I spent yesterday with a young company that builds cockpit trainers for flying schools. The cockpit is finished, but nothing moves it yet. They need a three-axis motion platform: an electrically driven deck that heaves, pitches and rolls under the cockpit. The first two must be with a school this season, and changes will follow from what its pupils say. After that they expect 20 a year.

- Load: 907 kg (2,000 lb), centred on the deck, with its centre of gravity 300 mm above the deck.
- Usable travel: 180 mm of heave and ±18° of pitch and roll, one axis at a time, with tilts made from mid-height.
- Pace, fully loaded: 90°/s as it tilts through level, 400°/s² of tilt, and 0.6 g of heave at mid-height.
- Boarding: deck top no higher than 650 mm when lowered.
- The cockpit needs a flat area of 1,400 × 1,050 mm. Eight M12 bolts hold it, in two rows 730 mm apart lengthways, at 300 and 500 mm either side of the centre line. More holes may come later.
- The whole machine, moving, stays within 1.8 × 1.4 m in plan and weighs under 600 kg.
- It stands on a concrete floor that takes M16 anchors, indoors at 10 to 35 °C, eight hours a day.
- Their control rack gives 220 V three-phase, fused at 25 A, with 6.6 kW set aside for motors, and ±10 V position commands. Its two leads end in MIL-DTL-5015 plugs, shell size 22, with 4 and 19 socket contacts.
- The bay is fenced. The stop button and gate switch are wired to the rack. On a stop or a power cut the deck must halt and stay where it is. A drive that runs away must not wreck the machine.
- A school's technician should be able to replace wearing parts from trade stock.

Our works cuts, folds, machines, welds and paints metal, and we have regular suppliers of castings, forgings, mouldings, springs, gears, motors and electronics.

**Design reasoning**

**Holding 907 kg all day**

I allow 170 kg for the deck and what moves with it, so 1,077 kg, or 10.6 kN, hangs on the drives. The brief wants 180 mm and ±18° of usable travel. I design for 200 mm and ±20°, so that the controller has room to slow down.

Three axes need three drives. A six-legged platform would also do it, but with twice the drives, and three of its axes would only be held still. For the drives I weigh upright screw cylinders against cranks. A screw that runs away at 0.49 m/s takes ½ × 1,077 × 0.49² = 130 J into its end stop, with the motor still pushing. A crank passes its dead centre and the deck comes back. I take cranks, with a throw of 103 mm: 206 mm between dead centres, just outside the stroke.

One push rod meets the deck 280 mm behind the centre. The other two meet it 140 mm ahead and 255 mm to either side. Since 280 is twice 140, a centred load splits into equal thirds. Full pitch moves the single rod by 280 × sin 20° = 96 mm, which the crank can give. An arm of 320 mm would need 109 mm, which it can't.

Unaided, each crank would hold 10.6 / 3 × 0.103 = 360 N·m at rest. The motors cool themselves with a fan on their own shaft, so at standstill I trust them with only half their rating. The weight therefore needs a counterbalance. An air spring would have to be kept at pressure at every school, so I use a steel coil: 20 mm wire, 228 mm outside, 6.5 active turns, about 28 N/mm. Squeezed by 236 mm at mid-stroke, it pushes with 6.6 kN. Each loaded crank then holds (10.6 − 6.6) / 3 × 0.103 = 140 N·m. With the deck empty it holds about 170 N·m the other way.

**Stopping the deck from wandering**

Three rods leave the deck free to slide sideways and to turn about the vertical. Horizontal links could hold it, but a 400 mm link that rises 100 mm pulls the deck 13 mm sideways. A telescoping column inside the spring keeps heave straight. A bought universal joint cross, 135 mm over its cups, sits on top, 76 mm below the deck surface. That keeps the payload's lever short.

The column is a splined shaft, DIN 5480 34 × 1.5 × 21, sliding in a 70 mm broached length of the post's head. A bronze guide on its lower end runs in the post's honed bore as the second bearing. I estimate 3.3 kN of side force in the hardest tilting. At the top of the stroke that acts 456 mm above the point where the post's flare runs into its 46 mm shank: 3,300 × 456 / 6,350 mm³ = 237 MPa. Quenched and tempered 42CrMo4 yields at about 650 MPa. The post is turned in one piece, so no weld lies where it bends.

**What each crank must give**

Each crank sits on a bought 2.2 kW brake gearmotor, geared 44.5:1. Its 12.1 N·m becomes 12.1 × 44.5 × 0.92 = 495 N·m, so I count on 490 N·m continuous, and the drive's limit allows 1,100 N·m. At 275°/s the crank pin moves at 494 mm/s, which gives about 100°/s of pitch and 111°/s of roll through level.

Heave at 0.6 g asks (10.6 − 6.6 + 6.3) / 3 × 0.103 = 354 N·m for the load. Spinning up the rotor through the gearing takes about 490 N·m more. The sum, about 845 N·m, fits. For tilt I estimate up to 1,030 N·m at 500°/s², which leaves little over, but the brief asks for 400°/s².

The rods are 25 mm tube with a 5.5 mm wall. At 14.6 kN, my estimate for the hardest tilting, the tapped ends carry 14,600 / 266 = 55 MPa. The bought M16 studded rod ends are rated at 17 kN and swivel 34°. Each crank is milled from 42CrMo4, and one M12 pinch screw closes its slit hub on the 35 mm shaft. The key sets its angle and takes what passes the friction.

The cranks dip through openings in the base plate. Without those, the whole linkage would stand nearly 40 mm higher.

**Frames that can change after the first school**

A cast base would need a pattern before the first unit, and another after the first change. At 20 a year I weld sawn tube instead: 70 × 50 × 4 in S235 for the base, under a 6 mm laser-cut plate. Six millimetres is too thin to hold the M10 and M12 screws, so 15 mm tapped pads lie under the gearboxes and the column.

The deck is 50 × 40 tube under a 5 mm skin. A plain 20 mm plate of that size would weigh 306 kg by itself. The ribs and stringers are S355 with a 5 mm wall, because the cockpit bolts and rod lugs bear on them. Each lug is milled in one piece with a solid rib and blended in at 8 mm radius, which keeps welds away from the reversing load of the stud. Closed tubes get 4 mm vents for the welding. More cockpit holes can be drilled to order.

**Cables, building and greasing**

No cable goes up to the deck. The three drives hang on a bracket at the notched end, above a bay that holds the contactor, the 24 V supply and the interface board. Motor cables run in 19 mm steel conduit, and the angle sensor leads run outside it. A stop first ramps the motors down, then drops the brakes.

We weld and paint the base, fit out the bay and hang the drives. The gearmotors go down with cranks and rods already on them. The column is built on the bench, where two M12 draw rods pull the spring down by 73 mm, against about 2 kN. Then come the conduits, and the deck last. Straps pull it down while the rods swing into their lugs. The column has two grease nipples, and the gun reaches the lower one between the coils.

**Against the brief**

- 907 kg: the post and rods stay below yield in the duty by calculation; fatigue and brake stops, with 7.6 kN sideways, have to be worked out for the post and the harder-bent splined shaft; the rod joints are to be tested.
- Travel: met, 200 mm and ±20°, each alone.
- 90°/s: the motors' speed allows about 100 and 111°/s through level; whether the deck gets there within the input limit below has to be worked out.
- 400°/s²: to be tested.
- 0.6 g: met at mid-height by calculation, but only while the cranks turn slowly: at 845 N·m each, the three drives would reach the 6.6 kW limit below at 6,600 / (3 × 845) = 2.6 rad/s, or 149°/s, even without losses, and with them they reach it sooner. It also fades towards the ends, where the cranks near their dead centres.
- Lowered deck: met, 572 mm.
- Cockpit area and bolts: met, 1,594 × 1,213 mm of flat skin and eight 13.5 mm holes.
- Plan: met, about 1.62 × 1.23 m with the deck's swing and the conduit loop, and under 1.75 m long with both tilts at once.
- Mass: 525 kg by my sum of groups, which is under 600; the first unit is to be weighed.
- Floor: three M16 anchors fit; a stop on the brakes may lift one by 9 kN, so their hold in the school's concrete has to be worked out.
- Eight hours a day at 35 °C: to be tested. At a held tilt a crank asks up to 240 of the 245 N·m that I trust at rest. The spring's life has to be calculated: a full stroke takes its wire from about 290 to 710 MPa.
- Rack: plugs and commands met. The motors give 6.6 kW at their shafts and so draw more at full output, and three drives at 10 A together would pass the 25 A fuse; power and current are to be tested. The interface board therefore limits the three drives together to 6.6 kW and 24 A at their inputs, which leaves 1 A for the 24 V supply: each drive reports its power, and as the sum nears the limit the board slows all three commands alike. Power alone doesn't show the current, so the inputs are to be measured on the first unit, and the board's limit set at the sum where they first reach 6.6 kW or 24 A. The pace that this allows has to be worked out. A third for each would starve pitch, where the single rod's drive does two-thirds of the work: it pushes as hard as the other two together and moves twice as far.
- Halt and hold: missed until the larger rod ends below are in. The brakes hold 20 × 44.5 = 890 N·m, far above the resting load. Stopping is to be tested.
- Runaway: the dead centres bound the deck; clearances there are to be swept on the first unit. A crank that runs on would strike the base plate, so the interface board must stop it on the brakes: it has 30° and needs 17° by my estimate, to be tested with the larger rod ends.
- Trade parts: met for joint cross and cups, sensors and drives; to be checked for the gearmotors' brakes and the larger rod ends below; missed for the guide, the splined shaft, the post and its plastic cover, which are made to order. Would the company accept these four from a stock that we keep?
- First units this season: no pattern or mould is needed; the date is to be confirmed with suppliers. Not costed.

A stop on the brakes alone may put 17 kN on a rod end, which is its whole rating. Every power cut is such a stop, with people on the deck, so larger rod ends must go in before release, with rods, cranks and lugs to suit; their margin over 17 kN, their swivel and their room have to be worked out, as the lower studs now clear the base plate by only 3 mm. The model printed below still has the M16 rod ends, with the rods, cranks and lugs that fit them.

Two more points stay open. A payload 100 mm off centre asks up to 380 N·m at rest, good for minutes only: how far off centre can the people aboard bring the load? The cranks have no guard and rely on the fence: if anyone may stand beside the machine with the drives live, guards must be added.

design.py (build123d, millimetres) builds the pieces and their assembly, and ends with product, the parts list, where each made piece names the folder of its shop programs. Its other words: bodies: what moves as one, the first standing still; joins: how the copies of a body hold; joints: a tree, each at 0 in the pose drawn; loops: pins that close a linkage; couples: gears, screws, belts and cables; springs: their two ends; cables: drawn only; order: each copy with the way it comes from, and how far; show: about six seconds of the product at work; stands: false if it is held, hung or bolted down; mounted: what a wall, door or bench holds; carries: the load of its use; yearly: how many are made in a year; spec: the ratings, loads, sizes and flows of such a product; drives: what moves each axis; tools: tool points with their payload. Part 1 of 4:

FILE: design.py
"""Three-axis motion base: a deck on a sprung, telescoping column, lifted and tilted by three cranks."""
import math

from build123d import *


# ---------------------------------------------------------------- base frame
BASE_L, BASE_W = 1524, 914
NOTCH_L, NOTCH_W = 157, 304
BASE_TUBE = (50, 70, 4, 6)  # wide, high, wall, corner radius
TUBE_W = BASE_TUBE[0]
FOOT_L, FOOT_W, FOOT_T = 100, 30, 6
PLATE_T = 6
PLATE_INSET = 3  # plate and skin stand back from the tubes, for the seam
FRAME_TOP = FOOT_T + BASE_TUBE[1]
FRAME_MID = FOOT_T + BASE_TUBE[1] / 2
BASE_TOP = FRAME_TOP + PLATE_T
NOTCH_X = BASE_L / 2 - NOTCH_L
CROSS_X = (-545, -165, 215)  # cross members
LEG_CROSS_X = 445
BEARER_Y = 125  # either side of the column
RAIL_Y = (BASE_W - TUBE_W) / 2
NOTCH_RAIL_Y = (NOTCH_W + TUBE_W) / 2
CROSS_L = BASE_W - 2 * TUBE_W
BEARER_L = CROSS_X[1] - CROSS_X[0] - TUBE_W
LEG_W = (BASE_W - NOTCH_W) / 2
NOTCH_RAIL_L = BASE_L / 2 - LEG_CROSS_X + TUBE_W / 2
PAD_T = 15  # tapped pads under the plate
GEAR_PAD = (160, RAIL_Y - BEARER_Y - TUBE_W)
GEAR_PAD_Y = (RAIL_Y + BEARER_Y) / 2
COLUMN_PAD = (280, 2 * BEARER_Y - TUBE_W)
CRANK_WELL_X, CRANK_WELL_L = (64, 162), 198  # openings that the cranks dip through
PAIR_WELL_Y, PITCH_WELL_Y = 251, 61
ANCHOR_FOOT, ANCHOR_T, ANCHOR_HOLE, ANCHOR_IN = 120, 20, 18, 86  # for an M16 floor anchor, reached through a crank's opening
DRAIN_D, DRAIN_AT = 8, (-373, -400)
VENT_D = 4  # vents of closed tubes

# ---------------------------------------------------------------- deck
DECK_L, DECK_W, DECK_TOP = 1600, 1219, 762
DECK_TUBE = (50, 40, 3, 4)  # wide, high, wall, corner radius
RIB_TUBE = (*DECK_TUBE[:2], 5, 6)  # ribs and stringers: the payload's bolts, the joint pad and the lugs bear on its heavier wall
SKIN_T = 5
DECK_UNDER = DECK_TOP - SKIN_T - DECK_TUBE[1]
DECK_MID = DECK_UNDER + DECK_TUBE[1] / 2
STRINGER_Y = 190
OUTER_RIB_X = (-365, 365)
INNER_RIB_X = (-135, 135, 365)
OUTER_RIB_L = DECK_W / 2 - 1.5 * TUBE_W - STRINGER_Y
INNER_RIB_L = 2 * STRINGER_Y - TUBE_W
OUTER_RIB_Y = STRINGER_Y + (TUBE_W + OUTER_RIB_L) / 2
PAYLOAD_BOLT, PAYLOAD_BOLT_Y = 12, (300, 500)  # eight bolts pass through skin and outer ribs; more holes are drilled to order
JOINT_PAD = (INNER_RIB_X[1] - INNER_RIB_X[0] - TUBE_W, 160, 10)
LUG_W, LUG_T, LUG_DROP, LUG_ROOT_R = 50, 30, 20, 8
PITCH_LUG_X, ROD_LUG_X = -309, 110  # each lug is one piece with a solid rib of the deck
STUD_HEADING = 135  # in plan, so that pitch and roll share the swivel
PITCH_LEAN, PAIR_LEAN = 8, 1  # each stud rises toward its lug, so that its rod swivels as far one way as the other

# ---------------------------------------------------------------- linkage
JOINT_Z = 686  # the cross and the upper rod ends
PITCH_X, PAIR_X, PAIR_Y = -280, 140, 255  # where the rods meet the deck
PITCH_SHIFT = PITCH_X - PAIR_X  # the pitch gearmotor from the paired ones, along x
SHAFT_H = 86
SHAFT_Z = BASE_TOP + SHAFT_H
PAIR_SHAFT_Y, PITCH_SHAFT_Y = 219, 79  # the paired rods lean least at the ends of the stroke, where they push hardest
THROW = 103  # the dead centres lie just outside the stroke
CRANK_SWING, PITCH_CRANK_MID, PAIR_CRANK_MID = 78, -12, -4  # each way from its middle, which lies under the level
HEAVE_MID, HEAVE_HALF, TILT = -90, 100, 20
ROD_L, ROD_D, ROD_WALL = 430, 25, 5.5
PITCH_ROD_OUT = 7  # the single rod's lower end is screwed out further, which evens the three strokes
ROD_END_GAP = (44, 51)  # from the lower and the upper ball's centre to the tube
ROD_FLATS, ROD_FLAT_L, ROD_FLAT_R, ROD_TAP_L = 22, 19, 5, 38
EYE_D, EYE_W, EYE_SHANK, EYE_L, EYE_THREAD_L = 42, 10, 16, 75, 47
BALL_D, BALL_NECK, STUD_D = 34, 20, 16  # the eye meets the neck at 34 degrees
NECK_BLENDS = (1.5, 3)  # into the ball and into the collar
JOINT_HOLE = 16.25
STUD_COLLAR, STUD_FLATS, STUD_NUT_L = 6, 27, 24  # the collar's length and hexagon, length past the crank or lug
STAND_OFF = 27  # from a ball's centre to its crank or lug
CRANK_T, CRANK_L = 22, 40  # arm, and over the hub
CRANK_HUB_R, CRANK_TIP_R = 30, 18
CRANK_TAIL, CRANK_TAIL_R, CRANK_SLIT = 40, 6, 2  # the clamp behind the bore
PINCH_SCREW, PINCH_L, PINCH_X = 12, 55, -27
CRANK_X = PAIR_X - STAND_OFF - CRANK_L  # the shaft's shoulder
SHAFT_D = 35
KEY_W, KEY_H, KEY_L, KEY_SEAT, KEY_WAY = 10, 8, 32, 5, 3.3  # DIN 6885 B for a 35 mm shaft: square ends bear over its whole length

# ---------------------------------------------------------------- column
COLUMN_FOOT = (280, 232, 12)
COLUMN_FOOT_CORNER = 20
COLUMN_BOLTS = (236, 156)
SPRING_Z = BASE_TOP + COLUMN_FOOT[2]
LOCATOR_T = 12  # centres the spring's lowest coil
DRAW_ROD, DRAW_ROD_X = 12, 70  # two threaded rods pull the spring down while the column is built or opened
POST_D, POST_Z = 46, (14, 408)  # its lower end hangs inside the base frame
POST_BORE, POST_HOLE, POST_WAY = 35, POST_D + 0.6, 50  # its honed bore, its hole in foot and locator, and in plate and pad
POST_FOOT_D, POST_FOOT_Z, POST_BLEND_Z = 100, SPRING_Z + LOCATOR_T, (132, 240)  # one arc leads from the foot into the shank
POST_SCREW, POST_SCREW_L, POST_SCREWS, POST_PCD, POST_TAP_L, POST_SINK = 12, 45, 6, 76, 25, 27.4
DOWEL_D, DOWEL_L, DOWEL_DEPTH = 8, 36, 13
HEAD_D, HEAD_CONE_Z = 52, (314, 330)
HEAD_COVER_D, HEAD_COVER_Z, HEAD_COVER_BORE = 55, (340, 410), 34.3
BEAD_H, BEAD_GROOVE, BEAD_Z, BEAD_SLOPE = 0.3, 0.4, (2, 4), 25  # the cover's bead snaps into a groove of the head: high, deep, its crest from the cover's rim, its flanks
SPLINE_D, SPLINE_MODULE, SPLINE_TEETH = 34, 1.5, 21  # DIN 5480, 34 x 1.5 x 21
SPLINE_TOOTH, SPLINE_FLANK = 2.85, 27  # thickness on the pitch circle, and the slope of a flank; the involute is drawn straight
SPLINE_SLIDES, SPLINE_GRIPS = 0.08, -0.03  # play on a tooth in the post and in the yoke
SPLINE_Z, SPLINE_JOURNAL = (265, 643), (24, 27)  # the teeth from end to end, and the shaft's lower end: across, long
LAND_L = 70  # the splined length of the post's head
GUIDE_D, GUIDE_L, GUIDE_FLOOR = POST_BORE - 0.06, 36, 8
END_WASHER, BRIDGE_SCREW, BRIDGE_SCREW_Y, BRIDGE_TAP_L = (36, 64, 8), 6, 23, 11
END_SCREW, END_SCREW_L, END_TAP_L = 10, 25, 22
NIPPLE_THREAD, NIPPLE_TAP_L, NIPPLE_WAY = 6, 8, 5  # DIN 71412 A
POST_NIPPLE_LEAN = 16  # square to the blend; just under mid-stroke it lies above the guide, and a grease gun passes between the coils
SLEEVE_D, SLEEVE_BORE, SLEEVE_Z = 66, 58, 427
SEAT_D, SEAT_T, SEAT_Z = 235, 12, 528
SEAT_STEP_D, SEAT_STEP_T, SEAT_SOCKET = 184, 8, 6  # inside the top coil
SPRING_D, SPRING_WIRE, SPRING_COILS, SPRING_TURN = 228, 20, 6.5, -75
SPRING_FREE = 580  # 6.6 kN at mid-stroke: the rods pull on the empty deck about as hard as they push on the loaded one
YOKE_NECK_D, YOKE_BELLY, YOKE_BELLY_Z, YOKE_FLARE_D, YOKE_FLARE_Z = 74, 88, -108, 160, -52  # heights from the cross
YOKE_PILOT, YOKE_PILOT_L = 63, 3
YOKE_NIPPLE = (43.5, -127)  # from the axis, and from the cross
BRIDGE_W, BRIDGE_ROOT, BRIDGE_H = 44, JOINT_Z - SPLINE_Z[1], 33  # the bridge between the ears holds the spline shaft
CUP_SPAN, CUP_PLAY, FORK_PLAY = 135, 0.1, 0.2  # the cross over its cups, the end play that it has there, and what the yokes add so that it never binds
FORK_SPAN, FORK_GAP, FORK_ROOT, FORK_R = CUP_SPAN + FORK_PLAY, 96, 64, 16
EAR_R, EAR_W = 29, 75
CUP_D, CUP_L, CUP_SCREWS, CUP_PLATE_T, CUP_PLATE_R, CUP_LOBE_R = 47.6, 25, 58, 3, 27, 7.5
TRUNNION_D, CROSS_SPAN, CROSS_BODY = 30, 127, (56, 40)  # the needles run inside the ears; the body across and high
FLANGE_L, FLANGE_T, FLANGE_ROOT_R, FLANGE_WAIST, FLANGE_WAIST_R = 200, 12, 11, 58, 90
FLANGE_Z = DECK_TOP - SKIN_T - JOINT_PAD[2] - JOINT_Z
FLANGE_SCREW, FLANGE_BOLTS = 8, (176, 48)
FLANGE_PILOT, FLANGE_PILOT_L = 40, 3

# ---------------------------------------------------------------- gearmotor: x as for the pair, y from the output shaft to the motor
PLANETARY = (1, 24, 21, 66)  # the first stage lies in the motor's adapter: module, sun, each of three planets, ring
STAGE_1, STAGE_2 = (1.5, 19, 69), (2.5, 15, 49)  # the two helical stages: module, pinion, wheel
PRESSURE_ANGLE, PINION_SHIFT, BACKLASH = 20, 0.3, 0.12
LAY_Y = STAGE_2[0] * (STAGE_2[1] + STAGE_2[2]) / 2
MOTOR_Y = LAY_Y + STAGE_1[0] * (STAGE_1[1] + STAGE_1[2]) / 2
RATIO_0, RATIO_1, RATIO_2 = 1 + PLANETARY[3] / PLANETARY[1], STAGE_1[2] / STAGE_1[1], STAGE_2[2] / STAGE_2[1]
CASE_X, CASE_END, CASE_H, CASE_WALL = (-66, 28), -69, 72, 7
CASE_BOSS_X, LAY_BOSS_X, LAY_BOSS_D = (-84, 46), (-78, 36), 60
GEAR_FLANGE = (160, 152, 22)  # wide, high, corner radius
GEAR_RAIL_X, GEAR_RAIL_Y, GEAR_RAIL_W, GEAR_RAIL_T = (-100, 62), (-52, 50), 30, 16
GEAR_FOOT_X, GEAR_FOOT_L, GEAR_RELIEF = (-86, 48), 30, 2  # each rail is relieved between its two feet
LIFTING_LUG_Y, LIFTING_LUG_W, LIFTING_LUG_TOP = MOTOR_Y + 45, 26, 85
GEAR_BOLTS = [(x, y) for x in GEAR_FOOT_X for y in GEAR_RAIL_Y]
GEAR_MID_X = sum(GEAR_RAIL_X) / 2
BEARINGS = {"6204": (20, 47, 14), "6205": (25, 52, 15), "30204": (20, 47, 15.25), "32006": (30, 55, 17), "30208": (40, 80, 19.75)}  # balls on the fast shafts, taper rollers on the slow ones
BEARING_X = {"output front": 17, "output rear": -76, "lay front": 17, "lay rear": -74.25, "input front": -30, "input rear": -81, "motor front": -132, "motor rear": -312}
CONE_BACK = 1.25  # a taper roller bearing's cone stands back from its cup's face
SEALS = {"output": (40, 62, 7), "motor": (20, 35, 7), "stub": (12, 22, 5)}
SEAL_X = {"output": 38, "motor": -116, "stub": -81.5}
PLANETS_X, CARRIER_T, RING_D = (-107, -90), 7, 82
WHEEL_1_X, WHEEL_2_X = (-57, -33), (-31, 15)
WHEEL_1_BORE, WHEEL_2_BORE, WHEEL_KEYS = 30, 42, (8, 12)  # shrunk on and keyed
ADAPTER_X = (-145, -81)
FRAME_X, FRAME_D, FIN_D, FIN_T, FINS = (-305, -145), 140, 164, 3, 40
STATOR_X, STATOR_D, STATOR_BORE, STATOR_SLOTS = (-280, -145), 130, 80, 24
COIL_HEAD_L, COIL_HEAD_D = 20, (88, 122)
SHIELD_X = -316
BRAKE_D, BRAKE_X = 128, (-361, -324, -316)  # back, armature and rubbing face
FAN_D, FAN_X = 100, (-379, -364)
COWL_X, COWL_T, COWL_END_D, COWL_BLEND = (-384, -350, -296), 1.2, 112, 14  # end, knee and rim
BOX_X, BOX_W, BOX_Y, BOX_WALL, LID_T = (-293, -185), 100, (72, 118), 3, 7  # y from the motor's axis
PORT_Y = MOTOR_Y - 101
PORT_REAR_Z = -16
TERMINALS_X, TERMINALS_Y = (-266, -212), MOTOR_Y - 90
STUB_D, STUB_FLAT, STUB_X = 6, 2.5, -91
HOUSING_D, HOUSING_L, HOUSING_END = 60, 30, 6
HOUSING_PCD, HOUSING_PILOT, HOUSING_PILOT_L = 49, 30, 2
SENSOR_X = CASE_BOSS_X[0] - HOUSING_L
SENSOR_D, SENSOR_L, SENSOR_PILOT, SENSOR_PCD, SENSOR_FLANGE = 28, 16, 16, 35, 3
COUPLING_D, COUPLING_X = 16, (-106, -83)

# ---------------------------------------------------------------- drive bracket and drives
BRACKET_X, BRACKET_TOP = 242, 353  # the face that the drives hang on
ANGLE_W, ANGLE_T = 40, 5
GUSSET_Y, GUSSET_T, GUSSET_FOOT, GUSSET_TOP, GUSSET_TOE = 346, 6, 165, 44, (24, 6)
DRIVE_Y, DRIVE_Z = (-220, 0, 220), 140
DRIVE_W, DRIVE_H, DRIVE_WALL = 160, 205, 2.5
DRIVE_X = (40, 131, 152)  # heat sink, case and cover end here
DRIVE_SCREW_Y, DRIVE_SCREW_Z = 65, (-28, 195)
DRIVE_TERMINAL_X, DRIVE_TERMINAL_Z, CONTROL_TERMINAL = 93, 25, (126, 98)
ENTRY_X, ENTRY_W, ENTRY_RIM = (81, 121), 116, 3  # the opening in a drive's floor, which its entry plate shuts
MAINS_D, MOTOR_CABLE_D, CONTROL_D, MOTOR_ENTRY_Y, CONTROL_ENTRY_X = 9, 10, 7, 40, 113
CONDUIT_D, CONDUIT_BORE, CONDUIT_RIB, CONDUIT_PITCH = 19, 14, 1.2, 7
CONDUIT_Y, CONDUIT_Z = (-118, -25, 118), 105  # through the lower rail
FITTING_THREAD, FITTING_HOLE, FITTING_AF, FITTING_L, FITTING_SOCKET = 20, 20.5, 24, 30, 10  # M20 x 1.5
ELBOW_THREAD_L, ELBOW_LEAD, ELBOW_R = 7, 5, 31
SENSOR_LEAD_Y, SENSOR_LEAD_Z, GLAND_THREAD = (-185, 20, 185), 100, 12  # glands M12 x 1.5
RISER_X, RISER_D = BRACKET_X + DRIVE_TERMINAL_X, 40  # cable holes under the drives
RISER_CONTROL_X, RISER_LEAD_X = 10, -11  # either side of the mains cable
JUNCTION_AT, JUNCTION = (-430, -112), (46, 36, 38)
JUNCTION_Z, JUNCTION_SCREW_Y = 18, 25
CLIP_AT, CLIP_W, CLIP_T, CLIP_SCREW_Y = (-640, -145), 11, 1.5, 18
LEAD_D, LEAD_CLIP_X, LEAD_CLIP_Y, LEAD_CLIP_SCREW_Y = 5, (-350, -260), -62, 10  # keep the pitch sensor's lead out of the crank's opening

# ---------------------------------------------------------------- electrical bay
COVER_X, COVER_W, COVER_T = (433, NOTCH_X - PLATE_INSET), 330, 3
COVER_SCREWS = [(x, y) for x in (457, 587) for y in (-143, 143)]
HATCH_X, HATCH_W = (447, 589), 260
PANEL_T = 6  # the end wall of the notch
SOCKET_Y = {"power": -100, "signal": 75}
SOCKET_HOLE, SOCKET_FLANGE, SOCKET_SCREWS, SOCKET_BACK = 35, 41, 31.75, 18  # MIL-DTL-5015, shell size 22
FLOOR_T, FLOOR_W = 4, 830
FLOOR_X = (CROSS_X[2] - 15, LEG_CROSS_X + 15, NOTCH_X - PANEL_T / 2)
FLOOR_TONGUE = 2 * NOTCH_RAIL_Y + 30
SUPPLY_AT, SUPPLY, SUPPLY_SCREWS = (394, 45), (129, 97, 30), (105, 77)
SLED_X, SLED_W, SLED_T, SLED_SCREWS = (-49, 64), 130, 3, [(58, -50), (58, 50)]  # from the supply's middle; its screws lie under the hatch
CONTACTOR_AT, CONTACTOR, CONTACTOR_SCREWS = (533, SOCKET_Y["power"]), (58, 45, 57), ((-33, -15), (33, 15))
BLOCK_AT, BLOCK, BLOCK_SCREWS = (466, -84), (30, 62, 34), ((0, -37), (0, 37))
SUPPLY_STRIP, SUPPLY_LEAD_Z, SUPPLY_COVER_T = (17, 17), 22, 1.5  # its terminal strip: deep, high; where its leads go in
SUPPLY_LEADS = {"mains": (-19, 6), "earth": (-9.5, 4), "24 V": (19, 5)}  # place along the strip, diameter
SWITCHGEAR_LUG = 4
EARTH_AT, EARTH_BOSS, EARTH_SCREW, EARTH_LUG, EARTH_WASHER_T = (528, -57), (20, 15), 6, 2, 0.7  # the boss: across, high
BOARD_AT, BOARD, BOARD_SCREWS, SPACER_D, SPACER_L = (510, 45), (100, 160, 1.6), (90, 150), 6, 10
BOARD_Z = FOOT_T + SPACER_L
BOARD_PLUGS = {"supply": (-26, -70), "contactor": (-6, -70), "rack": (40, 30), "drive": [(-41, -40), (-41, -4), (-41, 32)], "sensor": [(-26, 70), (-8, 70), (10, 70)]}

# ---------------------------------------------------------------- standard parts
CAP_HEAD = {3: (5.5, 2.5), 4: (7, 3), 6: (10, 5), 8: (13, 6), 10: (16, 8), 12: (18, 10)}  # head, key
SUNK_HEAD = {3: (6.72, 1.86, 2), 6: (13.44, 3.72, 4), 10: (22.4, 6.2, 6), 12: (26.88, 7.44, 8)}  # ISO 10642: head, height, key
BUTTON_HEAD = {4: (7.6, 2.2, 2.5), 5: (9.5, 2.75, 3)}  # head, height, key
HEX_HEAD = {12: (18, 7.5)}  # across flats, height
WASHERS = {10: (10.5, 20, 2), 12: (13, 24, 2.5), 16: (17, 30, 3)}
CLEAR = {3: 3.4, 4: 4.5, 5: 5.5, 6: 6.6, 8: 9, 10: 11, 12: 13.5}
NUT_FLATS, THIN_NUT_H, FULL_NUT_H, LOCK_NUT_H = 24, 8, 14.8, 16.4  # M16
LEAD_IN = 0.5
EDGE_BREAK = 0.4  # on cut edges that a hand meets

ON_Z = (Align.CENTER, Align.CENTER, Align.MIN)
CUT = Mode.SUBTRACT


def grid(across, along):
    """The four corners of a centred rectangle."""
    return [(i * across / 2, j * along / 2) for i in (-1, 1) for j in (-1, 1)]


def polar(radius, angle):
    return radius * math.cos(math.radians(angle)), radius * math.sin(math.radians(angle))


def block(x, y, z, mode=Mode.ADD):
    """A box between two values on each axis."""
    with Locations((min(x), min(y), min(z))):
        Box(abs(x[1] - x[0]), abs(y[1] - y[0]), abs(z[1] - z[0]), align=Align.MIN, mode=mode)


def round_x(d, x0, x1, y=0, z=0, mode=Mode.ADD):
    with Locations(Location(((x0 + x1) / 2, y, z), (0, 90, 0))):
        Cylinder(d / 2, abs(x1 - x0), mode=mode)


def round_y(d, y0, y1, x=0, z=0, mode=Mode.ADD):
    with Locations(Location((x, (y0 + y1) / 2, z), (90, 0, 0))):
        Cylinder(d / 2, abs(y1 - y0), mode=mode)


def round_z(d, z0, z1, x=0, y=0, mode=Mode.ADD):
    with Locations((x, y, (z0 + z1) / 2)):
        Cylinder(d / 2, abs(z1 - z0), mode=mode)


def outline(points, plane=Plane.XY, radius=0):
    """A sketch of one polygon, with its corners rounded."""
    with BuildSketch(plane) as sketch:
        with BuildLine():
            Polyline(*points, close=True)
        make_face()
        if radius:
            fillet(sketch.vertices(), radius)
    return sketch.sketch


def hexagon(across, plane):
    with BuildSketch(plane) as sketch:
        RegularPolygon(across / 2, 6, major_radius=False)
    return sketch.sketch


def turn_z(profile, mode=Mode.ADD):
    """Revolves a half section of (radius, z) about z."""
    revolve(outline(profile, Plane.XZ), Axis.Z, mode=mode)


def turned(outside, inside):
    """Revolves a ring about z from its two profiles, each given from below."""
    turn_z(outside + inside[::-1])


def turn_x(profile, y=0, mode=Mode.ADD):
    """Revolves a half section of (x, radius) about a line along x."""
    revolve(outline([(x, y + r) for x, r in profile]), Axis((0, y, 0), (1, 0, 0)), mode=mode)


def stepped(start, steps):
    """The half section of a shaft from its steps (diameter, end)."""
    ends = [start] + [end for _, end in steps]
    return [(start, 0)] + [p for (d, end), x in zip(steps, ends) for p in ((x, d / 2), (end, d / 2))] + [(ends[-1], 0)]


def mirrored(half):
    """A closed outline from its upper half."""
    return half + [(u, -v) for u, v in reversed(half)]


def tooth_flank(module, teeth, thicken, radii):
    """(radius, half angle of the tooth) at each radius of an involute tooth that is thicker than standard by `thicken`."""
    angle = math.radians(PRESSURE_ANGLE)
    base = module * teeth / 2 * math.cos(angle)
    involute = lambda a: math.tan(a) - a
    at_base = (math.pi * module / 2 + thicken) / (module * teeth) + involute(angle)
    return [(r, math.degrees(at_base - involute(math.acos(min(base / r, 1))))) for r in radii]


def toothed(module, teeth, plane, shift):
    """A sketch of involute teeth, the first on the plane's x axis."""
    low, high = module * (teeth / 2 + shift - 1.25), module * (teeth / 2 + shift + 1)
    flank = tooth_flank(module, teeth, 2 * shift * module * math.tan(math.radians(PRESSURE_ANGLE)) - BACKLASH / 2, (low, (low + high) / 2, high))
    edges = []
    for k in range(teeth):
        a = 360 / teeth * k
        rise, fall = [polar(r, a - w) for r, w in flank], [polar(r, a + w) for r, w in reversed(flank)]
        edges += [Edge.make_three_point_arc(*rise), Edge.make_line(rise[-1], fall[0]), Edge.make_three_point_arc(*fall), Edge.make_line(fall[-1], polar(low, a + 360 / teeth - flank[0][1]))]
    return plane * Face(Wire(edges))


# ================================================================ tubes of base and deck
def frame_tube(section, length, mitres=(), holes=()):
    """A box section along x. Mitred ends (-1, 1) leave the -y side longest; holes are (x, diameter, wall: -1 below, 1 above)."""
    wide, high, wall, radius = section
    with BuildPart() as tube:
        with BuildSketch(Plane.YZ):
            RectangleRounded(wide, high, radius)
            RectangleRounded(wide - 2 * wall, high - 2 * wall, radius - wall, mode=CUT)
        extrude(amount=length / 2, both=True)
        for end in mitres:
            corner = [(end * (length / 2 + 1), -wide / 2 - 1), (end * (length / 2 + 1), wide / 2 + 1), (end * (length / 2 - wide - 1), wide / 2 + 1)]
            extrude(outline(corner), amount=high, both=True, mode=CUT)
        for x, d, side in holes:
            round_z(d, 0, side * high, x, mode=CUT)
    return tube.part


BASE_VENT, DECK_VENT = [(0, VENT_D, -1)], [(0, VENT_D, 1)]
TUBES = {
    "base_side_rail": (BASE_TUBE, BASE_L, (-1, 1), ()),
    "base_end_rail": (BASE_TUBE, BASE_W, (-1, 1), BASE_VENT),
    "leg_end": (BASE_TUBE, LEG_W, (-1, 1), ()),
    "notch_rail": (BASE_TUBE, NOTCH_RAIL_L, (1,), ()),
    "cross_member": (BASE_TUBE, CROSS_L, (), BASE_VENT),
    "leg_cross_member": (BASE_TUBE, LEG_W - 2 * TUBE_W, (), BASE_VENT),
    "bearer": (BASE_TUBE, BEARER_L, (), BASE_VENT),
    "deck_side_rail": (DECK_TUBE, DECK_L, (-1, 1), ()),
    "deck_end_rail": (DECK_TUBE, DECK_W, (-1, 1), DECK_VENT),
    "stringer": (RIB_TUBE, DECK_L - 2 * TUBE_W, (), DECK_VENT),
    "outer_rib": (RIB_TUBE, OUTER_RIB_L, (), [(y - OUTER_RIB_Y, CLEAR[PAYLOAD_BOLT], side) for y in PAYLOAD_BOLT_Y for side in (-1, 1)]),
    "inner_rib": (RIB_TUBE, INNER_RIB_L, (), DECK_VENT),
}


def make_base_side_rail():
    return frame_tube(*TUBES["base_side_rail"])


def make_base_end_rail():
    return frame_tube(*TUBES["base_end_rail"])


def make_leg_end():
    return frame_tube(*TUBES["leg_end"])


def make_notch_rail():
    return frame_tube(*TUBES["notch_rail"])


def make_cross_member():
    return frame_tube(*TUBES["cross_member"])


def make_leg_cross_member():
    return frame_tube(*TUBES["leg_cross_member"])


def make_bearer():
    return frame_tube(*TUBES["bearer"])


def make_deck_side_rail():
    return frame_tube(*TUBES["deck_side_rail"])


def make_deck_end_rail():
    return frame_tube(*TUBES["deck_end_rail"])


def make_stringer():
    return frame_tube(*TUBES["stringer"])


def make_outer_rib():
    return frame_tube(*TUBES["outer_rib"])


def make_inner_rib():
    return frame_tube(*TUBES["inner_rib"])


# ================================================================ plates
# Each gearmotor: shift along x, y of its output shaft, the side of its motor, the side to which its crank points
UNITS = {"pitch": (PITCH_SHIFT, PITCH_SHAFT_Y, 1, -1), "near": (0, -PAIR_SHAFT_Y, -1, -1), "far": (0, PAIR_SHAFT_Y, 1, 1)}
WELLS = [(PITCH_SHIFT + sum(CRANK_WELL_X) / 2, PITCH_WELL_Y)] + [(sum(CRANK_WELL_X) / 2, s * PAIR_WELL_Y) for s in (-1, 1)]
GEAR_HOLES = [(shift + u, shaft_y + side * v) for shift, shaft_y, side, _ in UNITS.values() for u, v in GEAR_BOLTS]
GEAR_BOLT_PITCH = GEAR_RAIL_Y[1] - GEAR_RAIL_Y[0]
PAD_ROWS = [PAIR_SHAFT_Y + GEAR_RAIL_Y[0] - GEAR_PAD_Y + k * GEAR_BOLT_PITCH for k in range(3)]  # the pair stands on the first two, the single gearbox on the last two
PITCH_PAD_Y = PITCH_SHAFT_Y + GEAR_RAIL_Y[0] - PAD_ROWS[1]
JUNCTION_SCREWS = [(JUNCTION_AT[0], JUNCTION_AT[1] + s * JUNCTION_SCREW_Y) for s in (-1, 1)]
CLIP_SCREWS = [(CLIP_AT[0], CLIP_AT[1] + CLIP_SCREW_Y)] + [(x, LEAD_CLIP_Y + LEAD_CLIP_SCREW_Y) for x in LEAD_CLIP_X]


def shifted(at, places):
    return [(at[0] + x, at[1] + y) for x, y in places]


SWITCHGEAR_HOLES = shifted(CONTACTOR_AT, CONTACTOR_SCREWS) + shifted(BLOCK_AT, BLOCK_SCREWS)
DRAW_ROD_HOLES = [(-DRAW_ROD_X, 0), (DRAW_ROD_X, 0)]
BOARD_HOLES, SLED_HOLES = shifted(BOARD_AT, grid(*BOARD_SCREWS)), shifted(SUPPLY_AT, SLED_SCREWS)
TAPPED = {  # piece: (thread, places)
    "base_plate": [(5, COVER_SCREWS + JUNCTION_SCREWS + CLIP_SCREWS)],
    "gearbox_pad": [(10, [(x - GEAR_MID_X, y) for x in GEAR_FOOT_X for y in PAD_ROWS])],
    "column_pad": [(12, grid(*COLUMN_BOLTS))],
    "spring_locator": [(DRAW_ROD, DRAW_ROD_HOLES)],
    "joint_pad": [(FLANGE_SCREW, grid(*FLANGE_BOLTS))],
    "connector_panel": [(3, [(y + u, v) for y in SOCKET_Y.values() for u, v in grid(SOCKET_SCREWS, SOCKET_SCREWS)])],
    "bay_floor": [(4, SWITCHGEAR_HOLES), (3, BOARD_HOLES + SLED_HOLES)],
}


def tapped_holes(piece):
    for d, places in TAPPED[piece]:
        with Locations(*places):
            Circle(d / 2, mode=CUT)


def make_base_plate():
    x, y = BASE_L / 2 - PLATE_INSET, BASE_W / 2 - PLATE_INSET
    notch_x, notch_y = NOTCH_X - PLATE_INSET, NOTCH_W / 2 + PLATE_INSET
    edge = outline(mirrored([(-x, y), (x, y), (x, notch_y), (notch_x, notch_y)]), radius=4)
    with BuildPart() as plate:
        with BuildSketch():
            add(edge)
            with Locations(*WELLS):
                RectangleRounded(CRANK_WELL_X[1] - CRANK_WELL_X[0], CRANK_WELL_L, 6, mode=CUT)
            with Locations(DRAIN_AT):
                Circle(DRAIN_D / 2, mode=CUT)
            with Locations(*GEAR_HOLES):
                Circle(CLEAR[10] / 2, mode=CUT)
            with Locations((sum(HATCH_X) / 2, 0)):
                RectangleRounded(HATCH_X[1] - HATCH_X[0], HATCH_W, 10, mode=CUT)
            with Locations(*[(RISER_X, y) for y in DRIVE_Y]):
                Circle(RISER_D / 2, mode=CUT)
            with Locations(*grid(*COLUMN_BOLTS)):
                Circle(CLEAR[12] / 2, mode=CUT)
            Circle(POST_WAY / 2, mode=CUT)
            tapped_holes("base_plate")
        extrude(amount=PLATE_T)
        rims = [wire for face in plate.faces().filter_by(Plane.XY) for wire in face.wires() if len(wire.edges()) > 1 or math.isclose(wire.edge().radius, DRAIN_D / 2)]
        chamfer([e for wire in rims for e in wire.edges()], EDGE_BREAK)  # outline, openings and drain; the other holes are covered
    return plate.part


def make_gearbox_pad():
    with BuildPart() as pad:
        with BuildSketch():
            Rectangle(*GEAR_PAD)
            tapped_holes("gearbox_pad")
        extrude(amount=PAD_T)
    return pad.part


def make_column_pad():
    with BuildPart() as pad:
        with BuildSketch():
            Rectangle(*COLUMN_PAD)
            Circle(POST_WAY / 2, mode=CUT)
            tapped_holes("column_pad")
        extrude(amount=PAD_T)
    return pad.part


def make_foot():
    with BuildPart() as foot:
        with BuildSketch():
            RectangleRounded(FOOT_L, FOOT_W, 6)
        extrude(amount=FOOT_T)
    return foot.part


def make_anchor_foot():
    """Stands on the floor in a corner of the frame, which lies at the origin."""
    with BuildPart() as foot:
        Box(ANCHOR_FOOT, ANCHOR_FOOT, ANCHOR_T, align=Align.MIN)
        round_z(ANCHOR_HOLE, 0, ANCHOR_T, ANCHOR_IN, ANCHOR_IN, CUT)
    return foot.part


def make_earth_boss():
    """Welded to the bay's floor; its top is left bare."""
    with BuildPart() as boss:
        round_z(EARTH_BOSS[0], 0, EARTH_BOSS[1])
        round_z(EARTH_SCREW, 0, EARTH_BOSS[1], mode=CUT)  # M6
    return boss.part


def make_connector_panel():
    with BuildPart() as panel:
        with BuildSketch():
            Rectangle(NOTCH_W, BASE_TUBE[1])
            with Locations(*[(y, 0) for y in SOCKET_Y.values()]):
                Circle(SOCKET_HOLE / 2, mode=CUT)
            tapped_holes("connector_panel")
        extrude(amount=PANEL_T)
        chamfer(panel.faces().sort_by(Axis.Z)[-1].outer_wire().edges(), EDGE_BREAK)
    return panel.part


def make_gusset():
    high, (toe_l, toe_h) = BRACKET_TOP - BASE_TOP, GUSSET_TOE
    knee = GUSSET_FOOT - toe_h * (GUSSET_FOOT - GUSSET_TOP) / high
    with BuildPart() as gusset:
        extrude(outline([(0, 0), (GUSSET_FOOT + toe_l, 0), (GUSSET_FOOT + toe_l, toe_h), (knee, toe_h), (GUSSET_TOP, high), (0, high)], radius=2), amount=GUSSET_T)
    return gusset.part


DRIVE_SCREWS_Y = [y + s * DRIVE_SCREW_Y for y in DRIVE_Y for s in (-1, 1)]
ANGLES = {  # length, holes in the upright leg (along, height, diameter)
    "lower_rail": (BASE_W - 2 * PLATE_INSET, [(y, DRIVE_Z + DRIVE_SCREW_Z[0] - BASE_TOP, CLEAR[5]) for y in DRIVE_SCREWS_Y]
                   + [(y, CONDUIT_Z - BASE_TOP, FITTING_HOLE) for y in CONDUIT_Y] + [(y, SENSOR_LEAD_Z - BASE_TOP, GLAND_THREAD) for y in SENSOR_LEAD_Y]),
    "top_rail": (2 * GUSSET_Y + GUSSET_T, [(y, DRIVE_Z + DRIVE_SCREW_Z[1] - BRACKET_TOP + ANGLE_W, CLEAR[5]) for y in DRIVE_SCREWS_Y]),
}


def angle_rail(length, holes):
    with BuildPart() as rail:
        section = [(0, 0), (ANGLE_W, 0), (ANGLE_W, ANGLE_T), (ANGLE_T, ANGLE_T), (ANGLE_T, ANGLE_W), (0, ANGLE_W)]
        extrude(outline(section, Plane.YZ), amount=length / 2, both=True)
        chamfer([e for end in rail.faces().filter_by(Plane.YZ) for e in end.edges()], EDGE_BREAK)  # both ends stay open, and are filed after sawing
        for x, z, d in holes:
            round_y(d, 0, ANGLE_T, x, z, CUT)
    return rail.part


def make_lower_rail():
    return angle_rail(*ANGLES["lower_rail"])


def make_top_rail():
    return angle_rail(*ANGLES["top_rail"])


def make_access_cover():
    with BuildPart() as cover:
        with BuildSketch():
            with Locations((sum(COVER_X) / 2, 0)):
                RectangleRounded(COVER_X[1] - COVER_X[0], COVER_W, 3)
            with Locations(*COVER_SCREWS):
                Circle(CLEAR[5] / 2, mode=CUT)
        extrude(amount=COVER_T)
        chamfer([e for face in cover.faces().filter_by(Plane.XY) for e in face.outer_wire().edges()], EDGE_BREAK)
    return cover.part


def make_bay_floor():
    x0, x1, x2 = FLOOR_X
    edge = outline(mirrored([(x0, FLOOR_W / 2), (x1, FLOOR_W / 2), (x1, FLOOR_TONGUE / 2), (x2, FLOOR_TONGUE / 2)]), radius=6)
    with BuildPart() as floor:
        with BuildSketch():
            add(edge)
            with Locations((RISER_X, (DRIVE_Y[2] + FLOOR_W / 2) / 2)), GridLocations(70, 14, 2, 8):
                SlotOverall(56, 5, mode=CUT)  # vents and drains
            tapped_holes("bay_floor")
        extrude(amount=FLOOR_T)
    return floor.part


SUPPLY_HOLES = grid(*SUPPLY_SCREWS[::-1])


def make_supply_sled():
    """Carries the 24 V supply under the base plate, and draws it out through the hatch."""
    head, bore = SUNK_HEAD[3][0] / 2, CLEAR[3] / 2
    with BuildPart() as sled:
        with BuildSketch():
            with Locations((sum(SLED_X) / 2, 0)):
                RectangleRounded(SLED_X[1] - SLED_X[0], SLED_W, 4)
            with Locations(*SLED_SCREWS, *SUPPLY_HOLES):
                Circle(bore, mode=CUT)
        extrude(amount=SLED_T)
        with Locations(*SUPPLY_HOLES):
            Cone(head, bore, head - bore, align=ON_Z, mode=CUT)
    return sled.part


PAYLOAD_HOLES = [(x, s * y) for x in OUTER_RIB_X for y in PAYLOAD_BOLT_Y for s in (-1, 1)]


def make_deck_skin():
    with BuildPart() as skin:
        with BuildSketch():
            RectangleRounded(DECK_L - 2 * PLATE_INSET, DECK_W - 2 * PLATE_INSET, 4)
            with Locations(*PAYLOAD_HOLES):
                Circle(CLEAR[PAYLOAD_BOLT] / 2, mode=CUT)
        extrude(amount=SKIN_T)
        chamfer(skin.faces().sort_by(Axis.Z)[-1].edges(), EDGE_BREAK)
    return skin.part


def make_joint_pad():
    with BuildPart() as pad:
        with BuildSketch():
            Rectangle(*JOINT_PAD[:2])
            Circle(FLANGE_PILOT / 2 + 0.2, mode=CUT)
            tapped_holes("joint_pad")
        extrude(amount=JOINT_PAD[2])
    return pad.part


LUG_RIB_Z = (DECK_UNDER - JOINT_Z, DECK_UNDER + DECK_TUBE[1] - JOINT_Z)
LUGS_BY_SIDE = {  # the rib's middle along x and its ends along y, all from the ball; the stud's heading and lean
    "pitch": (PITCH_LUG_X - PITCH_X, (-INNER_RIB_L / 2, INNER_RIB_L / 2), STUD_HEADING, PITCH_LEAN),
    **{name: (ROD_LUG_X - PAIR_X, sorted(s * (OUTER_RIB_Y - PAIR_Y) + end * OUTER_RIB_L / 2 for end in (-1, 1)), s * STUD_HEADING, PAIR_LEAN) for name, s in (("near", -1), ("far", 1))},
}


def stud_frame(name):
    """Turns x into the way from an upper ball to its lug."""
    heading, lean = LUGS_BY_SIDE[name][2:]
    return Rot(0, 0, heading) * Rot(0, -lean, 0)


def lug(name):
    """A solid rib with its ear, so that no weld lies where the stud bends it. The ball lies at the origin."""
    x, ends, *_ = LUGS_BY_SIDE[name]
    under, top = LUG_RIB_Z
    ear = Plane(stud_frame(name))
    with BuildPart() as rib:
        block((x - TUBE_W, x + TUBE_W), ends, LUG_RIB_Z)
        with BuildSketch(ear.offset(-LUG_DROP)), Locations((STAND_OFF + LUG_T / 2, 0)):
            Rectangle(LUG_T, LUG_W)
        extrude(amount=LUG_DROP + (under + top) / 2)
        fillet(rib.faces().filter_by_position(Axis.Z, under - 0.01, under + 0.01)[0].inner_wires()[0].edges(), LUG_ROOT_R)
        block((x - TUBE_W / 2, x + TUBE_W / 2), ends, (-2 * LUG_DROP, top), Mode.INTERSECT)
        chamfer(rib.faces().sort_by(Axis.Z)[0].edges(), EDGE_BREAK)  # the ear's tip
        with BuildSketch(Plane(stud_frame(name) * Location(Plane.YZ.offset(STAND_OFF)))):
            Circle(JOINT_HOLE / 2)
        extrude(amount=LUG_T, mode=CUT)
    return rib.part


def make_pitch_lug():
    return lug("pitch")


def make_rod_lug():
    return lug("near")


def make_far_rod_lug():
    """The mirror image of the near one."""
    return lug("far")


# ================================================================ column
POST_SCREW_HOLES = [polar(POST_PCD / 2, 360 / POST_SCREWS * (k + 0.5)) for k in range(POST_SCREWS)]
DOWEL_AT = (POST_PCD / 2, 0)
DOWEL_SEAT, DOWEL_SLIP, DOWEL_CLEAR = DOWEL_D - 0.02, DOWEL_D + 0.02, DOWEL_D + 0.5  # in post, foot and locator


def post_holes(dowel):
    """The holes for the post, its screws and its dowel."""
    Circle(POST_HOLE / 2, mode=CUT)
    with Locations(*POST_SCREW_HOLES):
        Circle(CLEAR[POST_SCREW] / 2, mode=CUT)
    with Locations(DOWEL_AT):
        Circle(dowel / 2, mode=CUT)


def make_column_foot():
    sink, bore = POST_SINK / 2, CLEAR[POST_SCREW] / 2
    with BuildPart() as foot:
        with BuildSketch():
            RectangleRounded(*COLUMN_FOOT[:2], COLUMN_FOOT_CORNER)
            post_holes(DOWEL_SLIP)
            with Locations(*grid(*COLUMN_BOLTS)):
                Circle(CLEAR[12] / 2, mode=CUT)
        extrude(amount=COLUMN_FOOT[2])
        with Locations(*POST_SCREW_HOLES):
            Cone(sink, bore, sink - bore, align=ON_Z, mode=CUT)
    return foot.part


def make_spring_locator():
    """Clamped between foot and post, it also stiffens the foot."""
    with BuildPart() as locator:
        with BuildSketch():
            Circle(SEAT_STEP_D / 2)
            post_holes(DOWEL_CLEAR)
            tapped_holes("spring_locator")
        extrude(amount=LOCATOR_T)
    return locator.part


LAND_Z, SPLINE_BORE = POST_Z[1] - LAND_L, SPLINE_D - 2 * SPLINE_MODULE
SPLINE_TIP = SPLINE_D - 0.2 * SPLINE_MODULE
SPLINE_ROOT = SPLINE_BORE - 0.2 * SPLINE_MODULE
POST_DRILL, POST_DRILL_L, DOWEL_DRILL_L = 10.2, POST_TAP_L + 3, DOWEL_DEPTH + 3
POST_TAPER = (POST_FOOT_D - POST_D) / 2
POST_BLEND_R = ((POST_BLEND_Z[1] - POST_BLEND_Z[0])**2 + POST_TAPER**2) / (2 * POST_TAPER)
POST_NIPPLE_OUT = Vector(-1, 0, 0).rotate(Axis.Y, POST_NIPPLE_LEAN)
POST_NIPPLE_AT = Vector(-POST_D / 2 - POST_BLEND_R, 0, POST_BLEND_Z[1]) - POST_NIPPLE_OUT * POST_BLEND_R


def spline_corners(play):
    """The corners of all teeth, from inside the root circle out to the nominal diameter."""
    half = lambda r: (SPLINE_TOOTH + play) / 2 - (r - SPLINE_MODULE * SPLINE_TEETH / 2) * math.tan(math.radians(SPLINE_FLANK))
    low, high = SPLINE_ROOT / 2 - 0.3, SPLINE_D / 2
    tooth = [Vector(low, -half(low)), Vector(high, -half(high)), Vector(high, half(high)), Vector(low, half(low))]
    return [tuple(corner.rotate(Axis.Z, 360 / SPLINE_TEETH * k))[:2] for k in range(SPLINE_TEETH) for corner in tooth]


def bead(r, deep, rim=0):
    """The bead or its groove from below: it leaves the radius r, and lies `deep` under the head's face."""
    crest, (low, high) = HEAD_D / 2 - deep, (rim + z for z in BEAD_Z)
    flank = (r - crest) / math.tan(math.radians(BEAD_SLOPE))
    return [(r, low - flank), (crest, low), (crest, high), (r, high + flank)]

def post_section():
    """The outside below and above the blend, and the inside."""
    (low, top), r, foot, head, bore, land = POST_Z, POST_D / 2, POST_FOOT_D / 2, HEAD_D / 2, POST_BORE / 2, SPLINE_BORE / 2
    return ([(r - 1, low), (r, low + 1), (r, POST_FOOT_Z), (foot - 1, POST_FOOT_Z), (foot, POST_FOOT_Z + 1), (foot, POST_BLEND_Z[0])],
            [(r, POST_BLEND_Z[1]), (r, HEAD_CONE_Z[0]), (head, HEAD_CONE_Z[1]), *bead(head, BEAD_GROOVE, HEAD_COVER_Z[0]), (head, top - 1), (head - 1, top)],
            [(bore + 1, low), (bore, low + 1), (bore, LAND_Z), (land, LAND_Z), (land, top - 2), (land + 2, top)])


def make_post():
    """Turned in one piece, with no weld or shoulder where it bends, and broached for the spline; heights are from the floor."""
    below, above, inside = post_section()
    with BuildPart() as post:
        with BuildSketch(Plane.XZ):
            with BuildLine():
                Polyline(*above, *inside[::-1], *below)
                TangentArc(above[0], below[-1], tangent=(0, -1))
            make_face()
        revolve(axis=Axis.Z)
        extrude(outline(spline_corners(SPLINE_SLIDES), Plane.XY.offset(LAND_Z)), amount=LAND_L, mode=CUT)
        for x, y in POST_SCREW_HOLES:
            round_z(POST_SCREW, POST_FOOT_Z, POST_FOOT_Z + POST_TAP_L, x, y, CUT)  # M12
            round_z(POST_DRILL, POST_FOOT_Z, POST_FOOT_Z + POST_DRILL_L, x, y, CUT)
        round_z(DOWEL_SEAT, POST_FOOT_Z, POST_FOOT_Z + DOWEL_DRILL_L, *DOWEL_AT, CUT)
        with Locations(Plane(origin=POST_NIPPLE_AT, z_dir=POST_NIPPLE_OUT)):
            Hole(NIPPLE_THREAD / 2, NIPPLE_TAP_L)  # M6
            Hole(NIPPLE_WAY / 2, POST_D / 2)  # the guide carries the grease up to the spline
    return post.part


SPLINE_ENDS = (SPLINE_Z[0] - SPLINE_JOURNAL[1], SPLINE_Z[1])


def make_spline_shaft():
    """Splined from end to end, with no shoulder where it bends or twists. Sold with its ends machined to order; heights are from the floor."""
    (low, top), tip, journal = SPLINE_ENDS, SPLINE_TIP / 2, SPLINE_JOURNAL[0] / 2
    with BuildPart() as shaft:
        with BuildSketch(Plane.XY.offset(low)):
            Polygon(*spline_corners(0), align=None)
            Circle(SPLINE_ROOT / 2)
        extrude(amount=top - low)
        turn_z([(0, low), (journal - 1, low), (journal, low + 1), (journal, SPLINE_Z[0]), (tip, SPLINE_Z[0]), (tip, top - 1), (tip - 1, top), (0, top)], Mode.INTERSECT)
        for end, way in ((low, 1), (top, -1)):
            round_z(END_SCREW, end, end + way * END_TAP_L, mode=CUT)  # M10
    return shaft.part


HEAD_COVER_L = HEAD_COVER_Z[1] - HEAD_COVER_Z[0]


def head_cover_section():
    r, seat, bore, ceiling = HEAD_COVER_D / 2, HEAD_D / 2 - 0.04, HEAD_COVER_BORE / 2, POST_Z[1] - HEAD_COVER_Z[0]
    return ([(r, 0), (r, HEAD_COVER_L - 1), (r - 1, HEAD_COVER_L)],
            [(seat + LEAD_IN, 0), *bead(seat, BEAD_H)[1:], (seat, ceiling), (bore, ceiling), (bore, HEAD_COVER_L)])


def make_head_cover():
    """Wipes the shaft, and keeps grit out of the spline."""
    with BuildPart() as cover:
        turned(*head_cover_section())
    return cover.part


SINK_D = SUNK_HEAD[END_SCREW][0]


def guide_section():
    r, seat, bore, sink = GUIDE_D / 2, SPLINE_JOURNAL[0] / 2 + 0.01, CLEAR[END_SCREW] / 2, SINK_D / 2
    return ([(r - 1, 0), (r, 1), (r, GUIDE_L - 0.3), (r - 0.3, GUIDE_L)],
            [(sink, 0), (bore, sink - bore), (bore, GUIDE_FLOOR), (seat, GUIDE_FLOOR), (seat, GUIDE_L - LEAD_IN), (seat + LEAD_IN, GUIDE_L)])


def make_guide():
    """Runs in the post as the spline shaft's second bearing. It meets the post's teeth only with the rods off, when it cages the spring."""
    with BuildPart() as guide:
        turned(*guide_section())
    return guide.part


BRIDGE_HOLES = [(0, -BRIDGE_SCREW_Y), (0, BRIDGE_SCREW_Y)]
END_WASHER_HOLES = [((0, 0), END_SCREW)] + [(place, BRIDGE_SCREW) for place in BRIDGE_HOLES]


def make_end_washer():
    """Screwed to the yoke's bridge and to the spline shaft, it holds the shaft both ways."""
    with BuildPart() as washer:
        with BuildSketch():
            RectangleRounded(*END_WASHER[:2], 6)
        extrude(amount=END_WASHER[2])
        for (x, y), d in END_WASHER_HOLES:
            bore, sink = CLEAR[d] / 2, SUNK_HEAD[d][0] / 2
            round_z(CLEAR[d], 0, END_WASHER[2], x, y, CUT)
            with Locations((x, y, END_WASHER[2] - sink + bore)):
                Cone(bore, sink, sink - bore, align=ON_Z, mode=CUT)
    return washer.part


SLEEVE_L = SEAT_Z - SEAT_STEP_T + SEAT_SOCKET - SLEEVE_Z
SLEEVE_LEAD = (1.5, 5)


def sleeve_section():
    r, bore = SLEEVE_D / 2, SLEEVE_BORE / 2
    return [(r - 1, 0), (r, 1), (r, SLEEVE_L - 0.5), (r - 0.5, SLEEVE_L)], [(bore + SLEEVE_LEAD[0], 0), (bore, SLEEVE_LEAD[1]), (bore, SLEEVE_L)]


def make_sleeve():
    with BuildPart() as sleeve:
        turned(*sleeve_section())
    return sleeve.part


def seat_section():
    r, step, socket, bore = SEAT_D / 2, SEAT_STEP_D / 2, SLEEVE_D / 2 + 0.1, YOKE_PILOT / 2 + 0.1
    low = -SEAT_STEP_T
    return ([(step - 1, low), (step, low + 1), (step, 0), (r - 1, 0), (r, 1), (r, SEAT_T - 1), (r - 1, SEAT_T)],
            [(socket + 0.5, low), (socket, low + 0.5), (socket, low + SEAT_SOCKET), (bore, low + SEAT_SOCKET), (bore, SEAT_T - 0.5), (bore + 0.5, SEAT_T)])


def make_spring_seat():
    """The spring bears on z = 0."""
    with BuildPart() as seat:
        turned(*seat_section())
        for x, y in DRAW_ROD_HOLES:
            round_z(CLEAR[DRAW_ROD], -SEAT_STEP_T, SEAT_T, x, y, CUT)
    return seat.part


SPRING_L = SEAT_Z - SPRING_Z


def make_spring():
    """Right-handed, with a closed and ground turn at each end."""
    radius, closed = (SPRING_D - SPRING_WIRE) / 2, SPRING_WIRE + 0.05
    rises = [closed / 2] * 2 + [(SPRING_L - 2 * closed) / SPRING_COILS / 2] * round(2 * SPRING_COILS) + [closed / 2] * 2
    wire = Pos(radius, 0, 0) * Face(Wire.make_circle(SPRING_WIRE / 2, Plane.XZ))
    first, *half_turns, last = [Rot(0, 0, 180 * k) * Pos(0, 0, sum(rises[:k])) * Solid.sweep(wire, Edge.make_helix(2 * rise, rise, radius), is_frenet=True) for k, rise in enumerate(rises)]
    with BuildPart() as spring:
        add(first.split(Plane.XY, Keep.TOP).fuse(*half_turns, last.split(Plane.XY.offset(SPRING_L), Keep.BOTTOM), glue=True, tol=0.01), clean=False)
    return spring.part


YOKE_FOOT = SEAT_Z + SEAT_T - JOINT_Z
YOKE_CEILING = -BRIDGE_ROOT - BRIDGE_H
BRIDGE_DRILL, BRIDGE_DRILL_L = 5, BRIDGE_TAP_L + 3
YOKE_NECK = [(YOKE_NECK_D / 2, YOKE_FOOT), (YOKE_BELLY / 2 - 1.5, (YOKE_FOOT + YOKE_BELLY_Z) / 2), (YOKE_BELLY / 2 + 1, YOKE_BELLY_Z)]  # an arc
YOKE_SHOULDER = [YOKE_NECK[-1], (YOKE_BELLY / 2 + 12, YOKE_BELLY_Z + 28), (YOKE_FLARE_D / 2, YOKE_FLARE_Z)]  # an arc
EAR_LOBE_R = (EAR_W - CUP_SCREWS) / 2


def ear_flank(sign):
    """Where an ear's round end, its straight flank and the lobe round a cup screw meet; sign is the way that the ear points."""
    slope = math.degrees(math.acos((EAR_R - EAR_LOBE_R) / (CUP_SCREWS / 2)))
    (a, b), (c, d) = polar(EAR_R, slope), polar(EAR_LOBE_R, slope)
    return (a, sign * b), (CUP_SCREWS / 2 + c, sign * d), (EAR_W / 2, 0)


def sleeve_yoke_side(plane):
    """The sleeve yoke seen along its cups."""
    top, lobe, side = ear_flank(1)
    belly, foot = (YOKE_BELLY / 2, YOKE_BELLY_Z), (YOKE_BELLY / 2, YOKE_FOOT - YOKE_PILOT_L)
    with BuildSketch(plane) as sketch:
        with BuildLine():
            RadiusArc((0, EAR_R), top, EAR_R)
            Line(top, lobe)
            RadiusArc(lobe, side, EAR_LOBE_R)
            Polyline(side, belly, foot, (0, foot[1]))
            mirror(about=Plane.YZ)
        make_face()
    return sketch.sketch


def fork_gap(plane, root):
    """The room between a yoke's ears, whose root lies at this height from the cross."""
    with BuildSketch(plane) as sketch:
        with Locations((0, root - math.copysign(FORK_SPAN / 2, root))):
            RectangleRounded(FORK_GAP, FORK_SPAN, FORK_R)
    return sketch.sketch


CUP_BORE, CUP_SCREW = CUP_D - 0.05, 6


def cup_lead_in():
    Cone(CUP_BORE / 2, CUP_BORE / 2 + LEAD_IN, LEAD_IN, align=(Align.CENTER, Align.CENTER, Align.MAX), mode=CUT)


def socket_section():
    """The sleeve yoke's pilot, the bore that passes over the post's head, and the hole that is broached for the spline."""
    pilot, bore, hole, end = YOKE_PILOT / 2, SLEEVE_BORE / 2, SPLINE_BORE / 2, YOKE_FOOT - YOKE_PILOT_L
    return ([(pilot - 0.5, end), (pilot, end + 0.5), (pilot, YOKE_FOOT), YOKE_NECK[0]],
            [(bore, end), (bore, YOKE_CEILING), (hole + 2, YOKE_CEILING), (hole, YOKE_CEILING + 2), (hole, 1 - BRIDGE_ROOT)])


def make_sleeve_yoke():
    """The cross lies at the origin, the cups along y."""
    outside, inside = socket_section()
    with BuildPart() as yoke:
        with BuildSketch(Plane.XZ):
            with BuildLine():
                ThreePointArc(*YOKE_NECK)
                ThreePointArc(*YOKE_SHOULDER)
                Polyline(YOKE_SHOULDER[-1], (YOKE_FLARE_D / 2, EAR_R + 1), (inside[-1][0], EAR_R + 1), *inside[-2::-1], *outside)
            make_face()
        revolve(axis=Axis.Z)
        extrude(sleeve_yoke_side(Plane.XZ), amount=FORK_SPAN / 2, both=True, mode=Mode.INTERSECT)
        extrude(fork_gap(Plane.YZ, -BRIDGE_ROOT), amount=YOKE_BELLY, both=True, mode=CUT)
        for side in (-1, 1):  # room for the other yoke's ears in pitch
            extrude(fork_gap(Plane.YZ.offset(side * BRIDGE_W / 2), -FORK_ROOT), amount=side * YOKE_BELLY, mode=CUT)
        extrude(outline(spline_corners(SPLINE_GRIPS), Plane.XY.offset(YOKE_CEILING)), amount=BRIDGE_H, mode=CUT)
        for x, y in BRIDGE_HOLES:
            round_z(BRIDGE_SCREW, -BRIDGE_ROOT - BRIDGE_TAP_L, -BRIDGE_ROOT, x, y, CUT)  # M6
            round_z(BRIDGE_DRILL, -BRIDGE_ROOT - BRIDGE_DRILL_L, -BRIDGE_ROOT, x, y, CUT)
        round_y(NIPPLE_THREAD, -YOKE_BELLY, NIPPLE_TAP_L - YOKE_NIPPLE[0], 0, YOKE_NIPPLE[1], CUT)  # M6
        round_y(NIPPLE_WAY, -YOKE_BELLY, 0, 0, YOKE_NIPPLE[1], CUT)  # grease seals the gap round the head cover
        round_y(CUP_BORE, -FORK_SPAN, FORK_SPAN, mode=CUT)
        for x in (-CUP_SCREWS / 2, CUP_SCREWS / 2):
            round_y(CUP_SCREW, -FORK_SPAN, FORK_SPAN, x, mode=CUT)  # M6
        for side in (-1, 1):
            with Locations(Plane((0, side * FORK_SPAN / 2, 0), z_dir=(0, side, 0))):
                cup_lead_in()
    return yoke.part


def flange_yoke_side(plane):
    """The flange yoke seen across its cups."""
    with BuildSketch(plane) as sketch:
        with Locations((0, FLANGE_Z - FLANGE_T / 2)):
            Rectangle(FLANGE_L, FLANGE_T)
        with Locations((0, -EAR_R)):
            Rectangle(FORK_SPAN, EAR_R + FLANGE_Z, align=(Align.CENTER, Align.MIN))
        fillet([v for v in sketch.vertices() if abs(abs(v.X) - FORK_SPAN / 2) < 0.01 and abs(v.Y - FLANGE_Z + FLANGE_T) < 0.01], FLANGE_ROOT_R)
        add(fork_gap(Plane.XY, FLANGE_Z - FLANGE_T), mode=CUT)
    return sketch.sketch


def flange_yoke_end(plane):
    """The flange yoke seen along its cups."""
    bottom, lobe, side = ear_flank(-1)
    with BuildSketch(plane) as sketch:
        with BuildLine():
            RadiusArc(bottom, (0, -EAR_R), EAR_R)
            Line(bottom, lobe)
            RadiusArc(side, lobe, EAR_LOBE_R)
            Polyline(side, (EAR_W / 2, FLANGE_Z), (0, FLANGE_Z))
            mirror(about=Plane.YZ)
        make_face()
    return sketch.sketch
